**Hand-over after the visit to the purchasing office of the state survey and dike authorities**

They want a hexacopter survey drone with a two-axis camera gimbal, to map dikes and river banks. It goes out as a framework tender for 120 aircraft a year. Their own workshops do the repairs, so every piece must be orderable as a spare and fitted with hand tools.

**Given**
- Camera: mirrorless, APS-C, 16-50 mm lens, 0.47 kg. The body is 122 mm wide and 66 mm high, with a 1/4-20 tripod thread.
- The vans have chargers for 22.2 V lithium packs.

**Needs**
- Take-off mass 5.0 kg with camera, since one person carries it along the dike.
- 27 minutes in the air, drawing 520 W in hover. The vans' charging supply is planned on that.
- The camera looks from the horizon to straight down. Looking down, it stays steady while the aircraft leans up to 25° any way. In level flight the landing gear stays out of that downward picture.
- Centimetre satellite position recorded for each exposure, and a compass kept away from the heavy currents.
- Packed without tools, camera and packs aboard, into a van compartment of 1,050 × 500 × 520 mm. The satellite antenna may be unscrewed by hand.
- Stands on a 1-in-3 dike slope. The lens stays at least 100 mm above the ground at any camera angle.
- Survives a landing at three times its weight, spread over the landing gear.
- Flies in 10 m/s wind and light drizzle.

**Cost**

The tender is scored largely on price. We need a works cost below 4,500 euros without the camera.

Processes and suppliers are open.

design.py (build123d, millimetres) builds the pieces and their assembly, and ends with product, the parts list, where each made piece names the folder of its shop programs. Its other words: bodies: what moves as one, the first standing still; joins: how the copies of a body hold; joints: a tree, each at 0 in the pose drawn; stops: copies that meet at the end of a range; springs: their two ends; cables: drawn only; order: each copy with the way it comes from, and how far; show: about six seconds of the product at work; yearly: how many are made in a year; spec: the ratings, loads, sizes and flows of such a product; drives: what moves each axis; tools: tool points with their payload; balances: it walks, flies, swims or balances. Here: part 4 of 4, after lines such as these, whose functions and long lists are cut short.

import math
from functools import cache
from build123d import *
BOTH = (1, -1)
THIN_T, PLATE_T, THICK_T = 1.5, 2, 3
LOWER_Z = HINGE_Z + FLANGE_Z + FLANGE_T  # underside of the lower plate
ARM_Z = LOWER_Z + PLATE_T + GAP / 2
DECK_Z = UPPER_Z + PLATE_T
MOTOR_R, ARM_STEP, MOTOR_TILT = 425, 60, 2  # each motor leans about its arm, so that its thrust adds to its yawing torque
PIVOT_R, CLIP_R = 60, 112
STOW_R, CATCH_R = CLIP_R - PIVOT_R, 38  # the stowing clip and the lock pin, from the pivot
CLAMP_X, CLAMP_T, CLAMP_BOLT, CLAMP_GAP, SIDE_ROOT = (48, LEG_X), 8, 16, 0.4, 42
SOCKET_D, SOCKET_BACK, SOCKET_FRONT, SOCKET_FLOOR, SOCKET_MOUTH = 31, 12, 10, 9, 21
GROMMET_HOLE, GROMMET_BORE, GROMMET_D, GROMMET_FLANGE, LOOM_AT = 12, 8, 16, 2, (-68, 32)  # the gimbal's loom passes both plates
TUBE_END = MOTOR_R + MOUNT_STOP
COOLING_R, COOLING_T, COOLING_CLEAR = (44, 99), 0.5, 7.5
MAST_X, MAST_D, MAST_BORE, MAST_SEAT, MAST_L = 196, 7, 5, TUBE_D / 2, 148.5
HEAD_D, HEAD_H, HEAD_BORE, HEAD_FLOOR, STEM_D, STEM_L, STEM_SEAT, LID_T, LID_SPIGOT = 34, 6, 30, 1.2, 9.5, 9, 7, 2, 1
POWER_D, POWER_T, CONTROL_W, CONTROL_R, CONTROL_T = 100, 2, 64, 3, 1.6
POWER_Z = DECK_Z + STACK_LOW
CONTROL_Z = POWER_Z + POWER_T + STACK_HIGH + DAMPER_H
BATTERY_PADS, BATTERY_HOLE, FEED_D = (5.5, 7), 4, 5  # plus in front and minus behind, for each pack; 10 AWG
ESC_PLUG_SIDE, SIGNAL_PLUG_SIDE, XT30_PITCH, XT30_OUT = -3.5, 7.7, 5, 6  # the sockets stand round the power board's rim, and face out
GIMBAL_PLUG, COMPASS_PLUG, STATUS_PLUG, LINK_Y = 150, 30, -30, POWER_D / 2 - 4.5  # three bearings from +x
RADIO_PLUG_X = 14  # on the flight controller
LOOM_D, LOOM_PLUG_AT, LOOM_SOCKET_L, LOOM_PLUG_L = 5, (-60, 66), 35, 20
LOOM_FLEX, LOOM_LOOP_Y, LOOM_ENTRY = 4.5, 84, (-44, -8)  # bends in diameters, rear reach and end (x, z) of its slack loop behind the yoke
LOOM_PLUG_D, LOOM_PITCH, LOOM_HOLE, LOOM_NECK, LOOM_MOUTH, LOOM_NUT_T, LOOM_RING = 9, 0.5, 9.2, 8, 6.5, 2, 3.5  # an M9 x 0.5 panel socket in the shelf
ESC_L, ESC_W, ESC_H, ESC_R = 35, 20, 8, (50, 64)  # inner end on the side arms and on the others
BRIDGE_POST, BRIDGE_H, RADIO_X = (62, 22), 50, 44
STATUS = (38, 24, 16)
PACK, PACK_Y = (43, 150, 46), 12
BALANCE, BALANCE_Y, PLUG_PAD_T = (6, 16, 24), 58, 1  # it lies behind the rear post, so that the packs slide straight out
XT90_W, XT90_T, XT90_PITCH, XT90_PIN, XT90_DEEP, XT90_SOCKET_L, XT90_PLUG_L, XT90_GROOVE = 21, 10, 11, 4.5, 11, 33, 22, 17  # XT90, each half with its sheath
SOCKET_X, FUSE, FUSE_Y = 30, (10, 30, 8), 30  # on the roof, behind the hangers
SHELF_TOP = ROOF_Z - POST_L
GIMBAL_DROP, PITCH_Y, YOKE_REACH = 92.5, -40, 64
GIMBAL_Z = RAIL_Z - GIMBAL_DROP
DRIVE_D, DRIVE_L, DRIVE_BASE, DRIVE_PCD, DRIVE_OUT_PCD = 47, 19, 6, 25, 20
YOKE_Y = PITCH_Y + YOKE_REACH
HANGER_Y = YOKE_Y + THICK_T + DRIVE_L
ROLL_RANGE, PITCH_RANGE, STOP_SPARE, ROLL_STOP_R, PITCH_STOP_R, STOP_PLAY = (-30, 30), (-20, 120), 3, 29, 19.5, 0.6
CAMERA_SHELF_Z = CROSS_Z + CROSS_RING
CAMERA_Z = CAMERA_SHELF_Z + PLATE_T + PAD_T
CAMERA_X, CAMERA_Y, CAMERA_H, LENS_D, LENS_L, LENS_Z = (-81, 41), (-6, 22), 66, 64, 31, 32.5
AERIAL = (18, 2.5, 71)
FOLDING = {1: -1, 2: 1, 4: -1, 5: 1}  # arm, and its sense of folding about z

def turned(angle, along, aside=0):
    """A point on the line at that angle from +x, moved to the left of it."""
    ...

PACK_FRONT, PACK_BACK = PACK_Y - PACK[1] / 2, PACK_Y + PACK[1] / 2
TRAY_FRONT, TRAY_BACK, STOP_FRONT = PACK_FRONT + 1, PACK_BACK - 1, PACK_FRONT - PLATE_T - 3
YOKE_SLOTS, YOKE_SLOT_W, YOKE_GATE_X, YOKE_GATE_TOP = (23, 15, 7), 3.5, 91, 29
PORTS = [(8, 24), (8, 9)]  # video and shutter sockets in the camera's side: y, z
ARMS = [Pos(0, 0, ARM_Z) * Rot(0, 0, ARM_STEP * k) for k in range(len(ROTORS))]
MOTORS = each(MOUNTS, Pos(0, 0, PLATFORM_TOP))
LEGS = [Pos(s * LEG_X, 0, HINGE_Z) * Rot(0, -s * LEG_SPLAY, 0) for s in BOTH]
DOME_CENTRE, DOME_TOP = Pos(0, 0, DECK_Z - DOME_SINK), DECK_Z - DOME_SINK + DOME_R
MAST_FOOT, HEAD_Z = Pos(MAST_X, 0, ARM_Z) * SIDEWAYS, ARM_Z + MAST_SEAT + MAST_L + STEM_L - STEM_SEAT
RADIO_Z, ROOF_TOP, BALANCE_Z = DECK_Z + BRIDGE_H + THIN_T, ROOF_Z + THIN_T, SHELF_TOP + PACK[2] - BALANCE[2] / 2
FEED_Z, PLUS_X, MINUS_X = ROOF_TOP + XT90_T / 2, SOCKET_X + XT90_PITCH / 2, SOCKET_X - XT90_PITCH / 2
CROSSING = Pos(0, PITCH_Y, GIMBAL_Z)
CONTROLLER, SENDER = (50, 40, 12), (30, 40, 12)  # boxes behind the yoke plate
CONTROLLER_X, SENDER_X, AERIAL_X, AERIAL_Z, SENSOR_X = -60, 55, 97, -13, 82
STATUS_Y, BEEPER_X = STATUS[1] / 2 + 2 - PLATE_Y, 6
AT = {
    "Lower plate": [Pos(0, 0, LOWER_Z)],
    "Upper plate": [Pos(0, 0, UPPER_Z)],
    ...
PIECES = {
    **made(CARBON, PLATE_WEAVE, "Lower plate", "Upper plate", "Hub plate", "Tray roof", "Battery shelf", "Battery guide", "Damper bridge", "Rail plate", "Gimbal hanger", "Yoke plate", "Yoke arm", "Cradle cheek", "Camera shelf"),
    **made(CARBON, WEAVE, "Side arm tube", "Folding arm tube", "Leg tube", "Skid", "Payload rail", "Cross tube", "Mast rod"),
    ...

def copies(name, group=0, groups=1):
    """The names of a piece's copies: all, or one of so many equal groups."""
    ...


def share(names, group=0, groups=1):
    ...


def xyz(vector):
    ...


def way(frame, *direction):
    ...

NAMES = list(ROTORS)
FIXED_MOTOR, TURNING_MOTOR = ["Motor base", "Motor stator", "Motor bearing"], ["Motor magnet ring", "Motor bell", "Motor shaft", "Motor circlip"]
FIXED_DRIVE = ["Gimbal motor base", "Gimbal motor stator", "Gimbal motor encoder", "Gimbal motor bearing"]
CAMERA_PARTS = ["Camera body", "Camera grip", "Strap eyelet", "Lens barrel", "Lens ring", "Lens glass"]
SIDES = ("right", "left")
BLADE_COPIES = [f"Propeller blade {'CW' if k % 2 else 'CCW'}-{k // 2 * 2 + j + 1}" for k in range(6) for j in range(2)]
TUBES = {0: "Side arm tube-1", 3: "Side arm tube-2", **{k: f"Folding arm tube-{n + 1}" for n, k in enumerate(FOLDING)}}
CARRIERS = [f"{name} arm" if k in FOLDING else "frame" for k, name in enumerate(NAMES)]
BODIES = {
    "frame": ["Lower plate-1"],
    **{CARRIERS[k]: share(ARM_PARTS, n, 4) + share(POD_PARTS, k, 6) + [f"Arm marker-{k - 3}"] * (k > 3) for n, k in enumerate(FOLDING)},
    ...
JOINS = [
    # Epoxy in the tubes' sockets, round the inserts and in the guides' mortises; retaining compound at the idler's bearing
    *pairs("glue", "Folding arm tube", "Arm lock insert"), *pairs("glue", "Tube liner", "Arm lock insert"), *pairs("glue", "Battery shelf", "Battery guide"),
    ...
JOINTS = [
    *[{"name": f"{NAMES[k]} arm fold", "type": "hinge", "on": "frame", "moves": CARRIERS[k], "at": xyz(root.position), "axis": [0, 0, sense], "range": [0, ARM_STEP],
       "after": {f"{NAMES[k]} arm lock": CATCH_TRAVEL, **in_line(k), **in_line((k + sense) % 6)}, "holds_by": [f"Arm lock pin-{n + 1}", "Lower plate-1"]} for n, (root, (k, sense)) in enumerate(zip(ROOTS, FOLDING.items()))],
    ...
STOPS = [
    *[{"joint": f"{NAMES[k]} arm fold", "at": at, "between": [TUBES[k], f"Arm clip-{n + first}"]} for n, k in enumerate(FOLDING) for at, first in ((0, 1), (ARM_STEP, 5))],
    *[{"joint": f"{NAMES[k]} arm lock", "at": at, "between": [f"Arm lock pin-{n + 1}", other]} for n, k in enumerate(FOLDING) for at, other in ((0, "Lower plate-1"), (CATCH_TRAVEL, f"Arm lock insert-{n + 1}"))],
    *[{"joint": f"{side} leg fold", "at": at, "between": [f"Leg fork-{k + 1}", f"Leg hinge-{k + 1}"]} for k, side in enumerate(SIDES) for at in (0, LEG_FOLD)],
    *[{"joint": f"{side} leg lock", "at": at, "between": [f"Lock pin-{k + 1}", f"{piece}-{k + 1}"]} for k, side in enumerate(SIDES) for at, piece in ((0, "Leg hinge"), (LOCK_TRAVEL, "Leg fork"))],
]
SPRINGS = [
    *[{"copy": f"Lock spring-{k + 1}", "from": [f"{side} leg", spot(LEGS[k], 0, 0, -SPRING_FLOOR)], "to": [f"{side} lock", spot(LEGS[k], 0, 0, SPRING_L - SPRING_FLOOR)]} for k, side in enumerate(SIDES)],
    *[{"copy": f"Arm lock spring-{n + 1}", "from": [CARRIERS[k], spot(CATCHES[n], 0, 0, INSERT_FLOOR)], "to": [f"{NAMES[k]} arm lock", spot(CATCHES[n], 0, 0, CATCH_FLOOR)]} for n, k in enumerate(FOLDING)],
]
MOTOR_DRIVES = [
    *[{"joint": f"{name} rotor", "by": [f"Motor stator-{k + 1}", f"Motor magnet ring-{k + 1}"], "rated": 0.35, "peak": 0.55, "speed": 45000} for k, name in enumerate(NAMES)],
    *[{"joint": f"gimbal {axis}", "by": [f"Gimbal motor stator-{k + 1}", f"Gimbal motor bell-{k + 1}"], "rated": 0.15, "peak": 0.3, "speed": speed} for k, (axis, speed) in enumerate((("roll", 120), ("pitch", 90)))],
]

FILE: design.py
# ---------------------------------------------------------------- order of assembly


def put(names, source, travel=40):
    return [{"put": [names] if isinstance(names, str) else names, "from": list(source), "travel": travel}]


def axial(name, group=0, groups=1, travel=30, sense=1):
    """Each copy comes along its own z, as a screw or nut does; copies that point alike go in one step."""
    steps = {}
    for copy in copies(name, group, groups):
        steps.setdefault(tuple(way(AT[name][int(copy.rpartition("-")[2]) - 1], 0, 0, sense)), []).append(copy)
    return [step for source, names in steps.items() for step in put(names, source, travel)]


def aside(name, steps, source, travel=60):
    return [{"group": name, "steps": steps}, *put(f"@{name}", source, travel)]


def first(name):
    return [{"put": [name]}]


ABOVE, BELOW, RIGHT, LEFT, FRONT, REAR = (0, 0, 1), (0, 0, -1), (1, 0, 0), (-1, 0, 0), (0, -1, 0), (0, 1, 0)


def folding_arm(n, k):
    """It is lowered over its bush and its lock pin, which stand in the lower plate; then its clip is slid over it."""
    outward, inward = way(ARMS[k], 1, 0, 0), way(ARMS[k], -1, 0, 0)
    steps = first(TUBES[k]) + put(f"Tube liner-{n + 1}", inward, 75) + put(f"Root socket-{n + 1}", inward) + put(f"Arm lock insert-{n + 1}", BELOW) + (put(f"Arm marker-{k - 3}", outward, 160) if k > 3 else [])
    return aside(f"{NAMES[k]} arm", steps, ABOVE) + put(f"Arm clip-{n + 1}", way(AT["Arm clip"][n], 1, 0, 0), 25)


def motor_pod(k):
    up = way(MOTORS[k], 0, 0, 1)
    steps = first(f"Motor mount-{k + 1}") + axial("Mount dowel", k, 6) + put(share(FIXED_MOTOR + TURNING_MOTOR, k, 6), up) + axial("Motor screw, thread lock", k, 6)
    return aside(f"{NAMES[k]} motor", steps, up) + axial("Mount cap", k, 6, sense=-1) + axial("Pinch screw", k, 6) + axial("Guard screw", k, 6)


def propeller(k):
    up = way(MOTORS[k], 0, 0, 1)
    steps = first(f"Hub plate-{2 * k + 1}") + axial("Hub spacer", k, 6) + axial("Blade bush", k, 6) + axial("Friction washer", k, 6) + put(BLADE_COPIES[2 * k:2 * k + 2], up) + axial("Wave washer", k, 6) + put(f"Hub plate-{2 * k + 2}", up)
    return aside(f"{NAMES[k]} propeller", steps + axial("Fold screw", k, 6) + axial("Fold nut", k, 6), up) + axial("Hub screw, thread lock", k, 6)


def leg(k):
    up, down = way(LEGS[k], 0, 0, 1), way(LEGS[k], 0, 0, -1)
    steps = (first(f"Leg fork-{k + 1}") + put(f"Lock spring-{k + 1}", up) + put(f"Lock plunger-{k + 1}", up) + axial("Lock pin", k, 2, 40) + axial("Spring pin", k, 2) + axial("Button ring", k, 2) + axial("Lock nut", k, 2)
             + put(f"Leg tube-{k + 1}", down) + put(f"T-piece-{k + 1}", down) + axial("Skid", k, 2, 280) + axial("T-piece screw", k, 2) + axial("T-piece nut", k, 2) + axial("Foot", k, 2, 40))
    return aside(f"{SIDES[k]} leg", steps, down) + axial("Leg pivot pin", k, 2)


UPPER_DECK = (first("Upper plate-1") + axial("Cooling plate") + axial("Dome seal") + put("Grommet-2", ABOVE, 10) + put(copies("Dome bracket"), ABOVE) + axial("Bracket screw")
              + put(copies("Bridge standoff"), ABOVE) + axial("Bridge screw"))

ROOF = (first("Tray roof-1") + put("Battery cushion-1", BELOW) + put(copies("Battery socket"), ABOVE) + axial("Socket saddle") + axial("Saddle screw") + axial("Main fuse") + axial("Hanger spacer"))
MAST = first("Mast rod-1") + put("Lead sleeve-1", BELOW) + axial("Mast head") + axial("Compass") + axial("Mast lid")
SHELF = (first("Battery shelf-1") + put(copies("Battery guide"), ABOVE) + put(copies("Gimbal damper"), ABOVE) + axial("Damper nut", 0, 2) + put(copies("Damper bridge"), ABOVE) + axial("Damper nut", 1, 2)
         + put(copies("Drop post"), BELOW) + axial("Drop post screw", 0, 2))
RAILS = (first("Rail plate-1") + put(copies("Rail clamp"), BELOW) + put(copies("Payload rail"), REAR, 120) + axial("Rail screw", 0, 3) + axial("Rail screw", 1, 3) + axial("Rail nut", 0, 3) + axial("Rail nut", 1, 3))
CRADLE = (first("Shelf clamp-1") + put(copies("Cross tube"), RIGHT, 200) + put("Shelf clamp-2", RIGHT, 70) + axial("Tube plug") + put("Camera shelf-1", ABOVE) + axial("Shelf clamp screw") + axial("Shelf clamp nut")
          + axial("Camera pad") + axial("Cradle sensor")
          + aside("pitch motor", first("Cradle cheek-2") + put(share([*FIXED_DRIVE, "Gimbal motor bell"], 1, 2), RIGHT) + axial("Gimbal bell screw, thread lock", 1, 2), RIGHT)
          + put("Cradle cheek-1", LEFT) + axial("Cheek screw") + axial("Idler pin") + axial("Idler nut")
          + aside("idler arm", first("Yoke arm-1") + axial("Idler housing") + axial("Idler screw, thread lock") + put(share(["Idler bearing outer ring", "Idler bearing inner ring"]), RIGHT) + axial("Pitch stop screw") + axial("Pitch stop nut"), LEFT)
          + put("Yoke arm-2", RIGHT) + axial("Gimbal base screw, thread lock", 1, 2) + put(copies("Corner block"), REAR) + axial("Yoke screw", 0, 2))
HANGER_STEPS = (first("Gimbal hanger-1") + put("Hanger clamp-1", REAR) + axial("Hanger screw") + axial("Rail screw", 2, 3) + axial("Rail nut", 2, 3) + axial("Roll stop post") + axial("Roll stop screw")
                + put(share([*FIXED_DRIVE, "Gimbal motor bell"], 0, 2), FRONT) + axial("Gimbal base screw, thread lock", 0, 2)
                + aside("yoke plate", first("Yoke plate-1") + put(["Gimbal controller-1", "Video sender-1", "Blade aerial-1"], REAR) + put("Blade aerial-2", LEFT), FRONT) + axial("Gimbal bell screw, thread lock", 0, 2)
                + aside("cradle", CRADLE, FRONT) + axial("Yoke screw", 1, 2))

# Clamps are built aside with their screws loose and are tightened in place; leads are pulled before their tubes are shut. Neither has a step
ORDER = [
    *first("Lower plate-1"), *axial("Frame standoff"), *axial("Stack nut"), *put("Grommet-1", ABOVE, 10), *put(share(["Roof standoff", "Roof hanger"]), BELOW), *axial("Tray screw"), *axial("Status module"), *axial("Beeper"),
    *put(copies("Leg hinge"), BELOW), *axial("Leg spacer"), *axial("Leg hinge screw"), *put(copies("Arm clamp", 0, 2), ABOVE), *axial("Clamp dowel"), *put(copies("Side arm tube"), ABOVE), *put(copies("Arm clamp", 1, 2), ABOVE),
    *axial("Pivot bush"), *axial("Pivot washer", 0, 2, 40), *axial("Arm lock pin"), *axial("Arm lock spring"), *[step for n, k in enumerate(FOLDING) for step in folding_arm(n, k)], *axial("Pivot washer", 1, 2),
    *put(copies("Arm clip", 1, 2), ABOVE), *axial("Clip spacer", travel=40), *axial("Clip screw", 0, 2), {"put": ["Loom tie-1"], "in_place": "tied"},
    *aside("upper plate", UPPER_DECK, ABOVE), *axial("Frame bolt", travel=50), *axial("Frame nut"), *axial("Clip screw", 1, 2), *axial("Leg spacer screw"),
    *put("Mast foot-1", RIGHT, 230), *axial("Mast screw"), *aside("mast", MAST, ABOVE), *[step for k in range(6) for step in motor_pod(k)], *leg(0), *leg(1),
    *axial("Speed controller"), *axial("Power board standoff"), *axial("Power board", travel=60), *axial("Controller standoff"), *axial("Controller damper"), *axial("Flight controller"), *axial("Controller screw"),
    *axial("Antenna bridge"), *axial("Bridge nut"), *put(share(["GNSS receiver", "Telemetry radio", "Radio control receiver"]), ABOVE),
    *aside("roof", ROOF, BELOW), *axial("Roof screw"), *put(copies("Tray post"), BELOW), *aside("shelf", SHELF, BELOW), *axial("Shelf screw"), *aside("rails", RAILS, BELOW), *axial("Drop post screw", 1, 2),
    *aside("gimbal", HANGER_STEPS, REAR, 170), *axial("Loom socket", travel=10), *axial("Loom nut", travel=10), *put("Loom plug-1", BELOW, 10), *put(share(CAMERA_PARTS), FRONT, 90), *axial("Camera screw"), *put(["Video plug-1", "Shutter plug-1"], RIGHT, 12),
    *aside("dome", first("Dome-1") + put("Antenna jack-1", BELOW, 110) + axial("Jack seal") + axial("Jack nut") + axial("GNSS antenna"), ABOVE, 110), *axial("Dome screw"),
    *aside("battery", first("Battery-2") + put("Battery-1", RIGHT) + put("Plug pad-1", LEFT) + put("Balance plug-1", LEFT), REAR, 170),
    {"put": ["Battery strap-1"], "in_place": "threaded"}, *[step for k in range(6) for step in propeller(k)], *axial("Battery plug"),
]


# ---------------------------------------------------------------- cables


def lead(d, colour, *stretches, frame=Pos(), bend=3.1):
    """A cable through the corners of (body, points), bent at each to a radius of so many diameters."""
    marks = [(body, (frame * Pos(*p)).position) for body, points in stretches for p in points]
    heading = [(b[1] - a[1]).normalized() for a, b in zip(marks, marks[1:])]
    through = [[marks[0][0], xyz(marks[0][1]), xyz(heading[0])]]
    for (body, corner), before, after in zip(marks[1:], heading, heading[1:]):
        reach = max(bend * d * math.tan(math.radians(before.get_angle(after)) / 2), 1.5)
        through += [[body, xyz(corner - before * reach), xyz(before)], [body, xyz(corner + after * reach), xyz(after)]]
    return {"d": d, "finish": f"{colour} rubber", "through": [*through, [marks[-1][0], xyz(marks[-1][1]), xyz(heading[-1])]]}


RIM_PLUG_Z = POWER_Z + POWER_T + 2.6


def arm_leads(k):
    """From the power board's rim to speed controller k, and its three phases through the plate's opening and down the tube, past bush and lock."""
    esc, base, rim, tail = ESC_R[k in FOLDING], DECK_Z + COOLING_T - ARM_Z, RIM_PLUG_Z - ARM_Z, PIVOT_R - SOCKET_BACK
    plugged = lambda d, colour, y: lead(d, colour, ("frame", [(POWER_D / 2, y, rim), (esc + ESC_L - 2, y, rim), (esc + ESC_L - 2, y, base + ESC_H)]), frame=ARMS[k])
    feeds = [plugged(2.3, colour, ESC_PLUG_SIDE + s * XT30_PITCH / 2) for s, colour in zip(BOTH, ("black", "red"))]
    phases = []
    for y, past_bush in ((-2.4, -6.6), (0, 6.6), (2.4, 9)):
        round_bush = [(tail + 4, past_bush, 0), (PIVOT_R + CATCH_R + 10, past_bush, 0), (CLIP_R + 20, y, 0)] if k in FOLDING else []
        phases.append(lead(2.3, "black", ("frame", [(esc, y, base + ESC_H / 2), (20, y, base + ESC_H / 2), (20, y, 0)] + [(33, y, 0)] * (k in FOLDING)),
                           (CARRIERS[k], [*round_bush, (TUBE_END - 45, y, 0), (TUBE_END - 12, y, 6.4), (MOTOR_R - 14, y, 6.4), (MOTOR_R - 14, y, 14)]), frame=ARMS[k]))
    return [*feeds, plugged(1.4, "white", SIGNAL_PLUG_SIDE), *phases]


def pack_leads(s):
    """One pack's pair to its plug, and on from the socket: plus through its fuse, both up through the plates to the power board."""
    side = lambda *points: ("frame", [(s * x, y, z) for x, y, z in points])
    (pad_x, pad_y), tail, plug, out = BATTERY_PADS, TRAY_BACK - XT90_SOCKET_L, TRAY_BACK + XT90_PLUG_L, SHELF_TOP + 28
    loops = [lead(FEED_D, colour, side((x - 8.5, PACK_BACK, out), (x - 8.5, plug + 18, out), (x, plug + 18, FEED_Z), (x, plug, FEED_Z))) for x, colour in ((PLUS_X, "red"), (MINUS_X, "black"))]
    return [*loops, lead(FEED_D, "red", side((PLUS_X, tail, FEED_Z), (PLUS_X, FUSE_Y + FUSE[1] / 2, FEED_Z))),
            lead(FEED_D, "red", side((PLUS_X, FUSE_Y - FUSE[1] / 2, FEED_Z), (PLUS_X, 0, FEED_Z), (pad_x, -pad_y, FEED_Z), (pad_x, -pad_y, POWER_Z))),
            lead(FEED_D, "black", side((MINUS_X, tail, FEED_Z), (MINUS_X, FUSE_Y, FEED_Z), (pad_x, pad_y, FEED_Z), (pad_x, pad_y, POWER_Z)))]


def balance_leads():
    """Seven cell taps from each pack to the balancing plug; the right pack's lie over both packs, behind the cushion and inside the strap"""
    exit_x, exit_y, plug_y = PACK[0] - 6, PACK_BACK - 3, BALANCE_Y + BALANCE[1] / 2
    over, upper = SHELF_TOP + PACK[2] + 1.6, BALANCE_Z + BALANCE[2] / 3
    left = [(-exit_x, exit_y, BALANCE_Z), (BALANCE_X, exit_y, BALANCE_Z), (BALANCE_X, plug_y, BALANCE_Z)]
    right = [(exit_x, exit_y, over - 2), (exit_x - 5, exit_y, over), (BALANCE_X, exit_y, over), (BALANCE_X, plug_y + 4, upper), (BALANCE_X, plug_y, upper)]
    return [lead(2.8, colour, ("frame", points)) for colour, points in (("white", left), ("black", right))]


def under_board(bearing, z):
    """From a socket on the power board's rim back under the board, and down through the deck to z."""
    return [(*turned(bearing, r), height) for r, height in ((POWER_D / 2 - 1, RIM_PLUG_Z), (58, RIM_PLUG_Z), (58, DECK_Z + 2.5), (20, DECK_Z + 2.5), (20, z))]


def up_to_radio(x, to_x, side):
    z = CONTROL_Z + CONTROL_T + 2
    return lead(2.2, "black", ("frame", [(x, side * (CONTROL_W / 2 - 2), z), (x, side * 42, z), (to_x, side * 42, RADIO_Z + 6), (to_x, side * BRIDGE_POST[1], RADIO_Z + 6)]))


def gimbal_loom():
    """From its plug under the shelf in a slack loop to the controller's back; it keeps a radius of four diameters from one roll stop to the other."""
    x, z = LOOM_ENTRY
    drop = [(*LOOM_PLUG_AT, SHELF_TOP - LOOM_NECK - LOOM_PLUG_L - GIMBAL_Z), (*LOOM_PLUG_AT, 68)]
    return lead(LOOM_D, "black", ("frame", drop), ("yoke", [(-26, LOOM_LOOP_Y, 40), (x, LOOM_LOOP_Y, z), (x, BACK + CONTROLLER[2], z)]), frame=GIMBAL, bend=LOOM_FLEX)


def camera_lead(d, start, slot_z, out, end):
    """Through a slot of the yoke plate, in a loop round the pitch motor, and in to the cradle near its axis."""
    back = YOKE_Y + THICK_T
    loop = [(85, back + 9, slot_z), (85, 14, slot_z), (105, 14, slot_z), (105, -18, 28 + out), (116, -44, 28 + out), (124 + out, -58 - out, 19), (124 + out, -68 - out, 4), (112, -72 - out, -4 - out), (92, -72 - out, -out)]
    return lead(d, "black", ("yoke", start + loop), ("cradle", end), frame=Pos(0, 0, GIMBAL_Z))


def left_aerial_lead():
    """Coaxial, from the video sender's second socket along the yoke plate's back, over the roll stop and down past the controller"""
    socket_x, aerial_x = SENDER_X - SENDER[0] / 4, CONTROLLER_X - CONTROLLER[0] / 2 - AERIAL[1] / 2
    on_plate, aerial_y, over = BACK + 1.5, BACK + AERIAL[0] / 2, ROLL_STOP_R + 7
    way = [(socket_x, on_plate, 6 + SENDER[1] / 2), (socket_x, on_plate, over), (aerial_x, on_plate, over), (aerial_x, aerial_y, 0), (aerial_x, aerial_y, AERIAL_Z + 3)]
    return lead(1.4, "black", ("yoke", way), frame=GIMBAL)


BACK, PLUG_TIP, PORT_Y = YOKE_Y + THICK_T, CAMERA_X[1] + 29, PITCH_Y + PORTS[0][0]
CONTROLLER_TOP, GIMBAL = 2 + CONTROLLER[1] / 2, Pos(0, 0, GIMBAL_Z)
BALANCE_X, LOOM_LOW = -PACK[0] - PLUG_PAD_T - BALANCE[0] / 2, LOWER_Z - 17.5

#   Each rotor: its 40 A speed controller on an XT30 (30 A at the peak) and a signal plug at the board's rim, three phases in its arm; no brake or encoder.
#   The phases part at bullet plugs inside the tube's end; these and the small plugs on the boards are not drawn
# 12 V, 3 A lasting and 4 A at the peak, from the power board's first converter: the loom, which parts at a socket in the shelf, to the gimbal controller. That drives both gimbal motors
#   (1.5 A each at the peak), reads their encoders and the cradle sensor, fires the shutter and feeds the video sender (0.25 A), which has a coaxial lead to each flat aerial.
#   The camera's flash contact runs on a core of its own through loom and boards to the satellite receiver's event input.
# 5 V, 1.5 A, from the second converter: by two links the flight controller, which feeds the satellite receiver and both radios; and, each behind
#   a resetting fuse, the compass (through the right arm and the mast) and the status module with its beeper. The motors are armed and stopped by radio.
CABLES = [
    *pack_leads(1), *pack_leads(-1),
    *balance_leads(),
    *[cable for k in range(6) for cable in arm_leads(k)],
    *[lead(3, "white", ("frame", [(0, s * y, z + 2) for y, z in ((LINK_Y, POWER_Z + POWER_T), (60, POWER_Z + POWER_T), (60, CONTROL_Z + CONTROL_T), (CONTROL_W / 2 - 2, CONTROL_Z + CONTROL_T))])) for s in BOTH],
    up_to_radio(-RADIO_PLUG_X, -RADIO_X + 6, -1), up_to_radio(RADIO_PLUG_X, RADIO_X - 6, -1), up_to_radio(RADIO_PLUG_X, RADIO_PLUG_X, 1),
    lead(1.8, "brown", ("frame", [(x, y, RADIO_Z + z) for x, y, z in ((12, 0, 12), (12, 0, 19), (34, 0, 19), (34, 28, 19), (-30, 28, 19), (-30, 0, 24), (0, 0, 28))] + [(0, 0, DOME_TOP - 9)])),  # a loop, so that the dome lifts off
    lead(2.2, "black", ("frame", under_board(COMPASS_PLUG, ARM_Z + 3.5) + [(x, y, ARM_Z + 3.5) for x, y in ((SIDE_ROOT - 2, 6), (MAST_X - 40, 6), (MAST_X - 12, 0), (MAST_X, 0))] + [(MAST_X, 0, HEAD_Z + HEAD_FLOOR)])),
    lead(2.2, "black", ("frame", under_board(STATUS_PLUG, LOWER_Z + 9) + [(3, -32, LOWER_Z + 9), (3, STATUS_Y + STATUS[1] / 2, LOWER_Z + 9)])),
    lead(1.4, "black", ("frame", [(-4, STATUS_Y + STATUS[1] / 2, LOWER_Z + 7), (-4, -72, LOWER_Z + 7), (BEEPER_X, -72, LOWER_Z - 4), (BEEPER_X, STATUS_Y + 5, LOWER_Z - 4)])),
    lead(LOOM_D, "black", ("frame", [(*turned(GIMBAL_PLUG, POWER_D / 2 - 1), RIM_PLUG_Z + 1), (*LOOM_AT, RIM_PLUG_Z + 1), (*LOOM_AT, LOOM_LOW), (*LOOM_PLUG_AT, LOOM_LOW), (*LOOM_PLUG_AT, SHELF_TOP + LOOM_SOCKET_L)])),
    gimbal_loom(),
    *[lead(2.2, "black", ("yoke", [(-42 - 3 * k, BACK + 6, -18), (-42 - 3 * k, BACK + 6, -31 - 3 * k), (-42 - 3 * k, BACK + 38, -31 - 3 * k)]),
           ("frame", [(5 * k - 4, BACK + 38, -32 - 3 * k), (5 * k - 4, HANGER_Y - 4, -32 - 3 * k), (5 * k - 4, HANGER_Y - 4, 0.4 - DRIVE_D / 2)]), frame=GIMBAL) for k in range(2)],
    lead(2.4, "black", ("yoke", [(-42, BACK + 8, CONTROLLER_TOP), (-42, BACK + 8, 35), (60, BACK + 8, 35), (YOKE_GATE_X, BACK + 8, YOKE_GATE_TOP), (YOKE_GATE_X, 14, YOKE_GATE_TOP), (102, -6, 35), (114, -22, 35), (114, PITCH_Y, 35), (114, PITCH_Y, DRIVE_D / 2)]), frame=GIMBAL),
    lead(2.2, "black", ("yoke", [(-50, BACK + 4, CONTROLLER_TOP), (-50, BACK + 4, 37), (SENDER_X, BACK + 4, 37), (SENDER_X, BACK + 4, 6 + SENDER[1] / 2)]), frame=GIMBAL),
    camera_lead(2.8, [(SENDER_X + SENDER[0] / 2, BACK + 9, YOKE_SLOTS[0])], YOKE_SLOTS[0], 0, [(82, PORT_Y - 16, CAMERA_Z + PORTS[0][1]), (82, PORT_Y, CAMERA_Z + PORTS[0][1]), (PLUG_TIP, PORT_Y, CAMERA_Z + PORTS[0][1])]),
    camera_lead(2.2, [(-58, BACK + 9, CONTROLLER_TOP), (-58, BACK + 9, 38), (85, BACK + 11, 38)], YOKE_SLOTS[1], 2.6, [(80, PORT_Y - 16, CAMERA_Z + PORTS[1][1]), (80, PORT_Y, CAMERA_Z + PORTS[1][1]), (PLUG_TIP, PORT_Y, CAMERA_Z + PORTS[1][1])]),
    camera_lead(1.8, [(-64, BACK + 9, CONTROLLER_TOP), (-64, BACK + 9, 40), (88, BACK + 14, 40)], YOKE_SLOTS[2], 4.7, [(SENSOR_X + 2, PITCH_Y - 4, -4), (SENSOR_X + 2, PITCH_Y - 4, CAMERA_SHELF_Z + PLATE_T + 5)]),
    lead(1.4, "black", ("yoke", [(SENDER_X + SENDER[0] / 2, BACK + 1.5, 0), (AERIAL_X, BACK + 1.5, 0), (AERIAL_X, BACK + 1.5, AERIAL_Z)]), frame=GIMBAL),
    left_aerial_lead(),
]


def flying(turns, **gimbal):
    return {**{f"{name} rotor": 360 * turns for name in NAMES}, **{f"gimbal {axis}": angle for axis, angle in gimbal.items()}}


product = {
    "name": "Hexacopter survey drone with two-axis camera gimbal",
    "yearly": 120,
    "pieces": PIECES,
    "bodies": BODIES,
    "joins": JOINS,
    "joints": JOINTS,
    "stops": STOPS,
    "springs": SPRINGS,
    "drives": MOTOR_DRIVES,
    "tools": [{"on": "Camera body-1", "at": xyz(CROSSING.position), "payload_kg": 0.47}],
    "balances": True,  # it flies
    "cables": CABLES,
    "order": ORDER,
    "show": [
        {"move": flying(1), "seconds": 1},
        {"move": flying(4, pitch=90), "seconds": 1.5, "steady": True},
        {"move": flying(6, pitch=90, roll=25), "seconds": 1, "steady": True},
        {"move": flying(9, pitch=45, roll=-25), "seconds": 1.5, "steady": True},
        {"move": flying(11, pitch=0, roll=0), "seconds": 1, "steady": True},
    ],
    "spec": {"grams": 5000, "volts": 22.2, "watts": 520, "run_hours": 0.45, "use": "outdoor", "rpm": 5000},
}
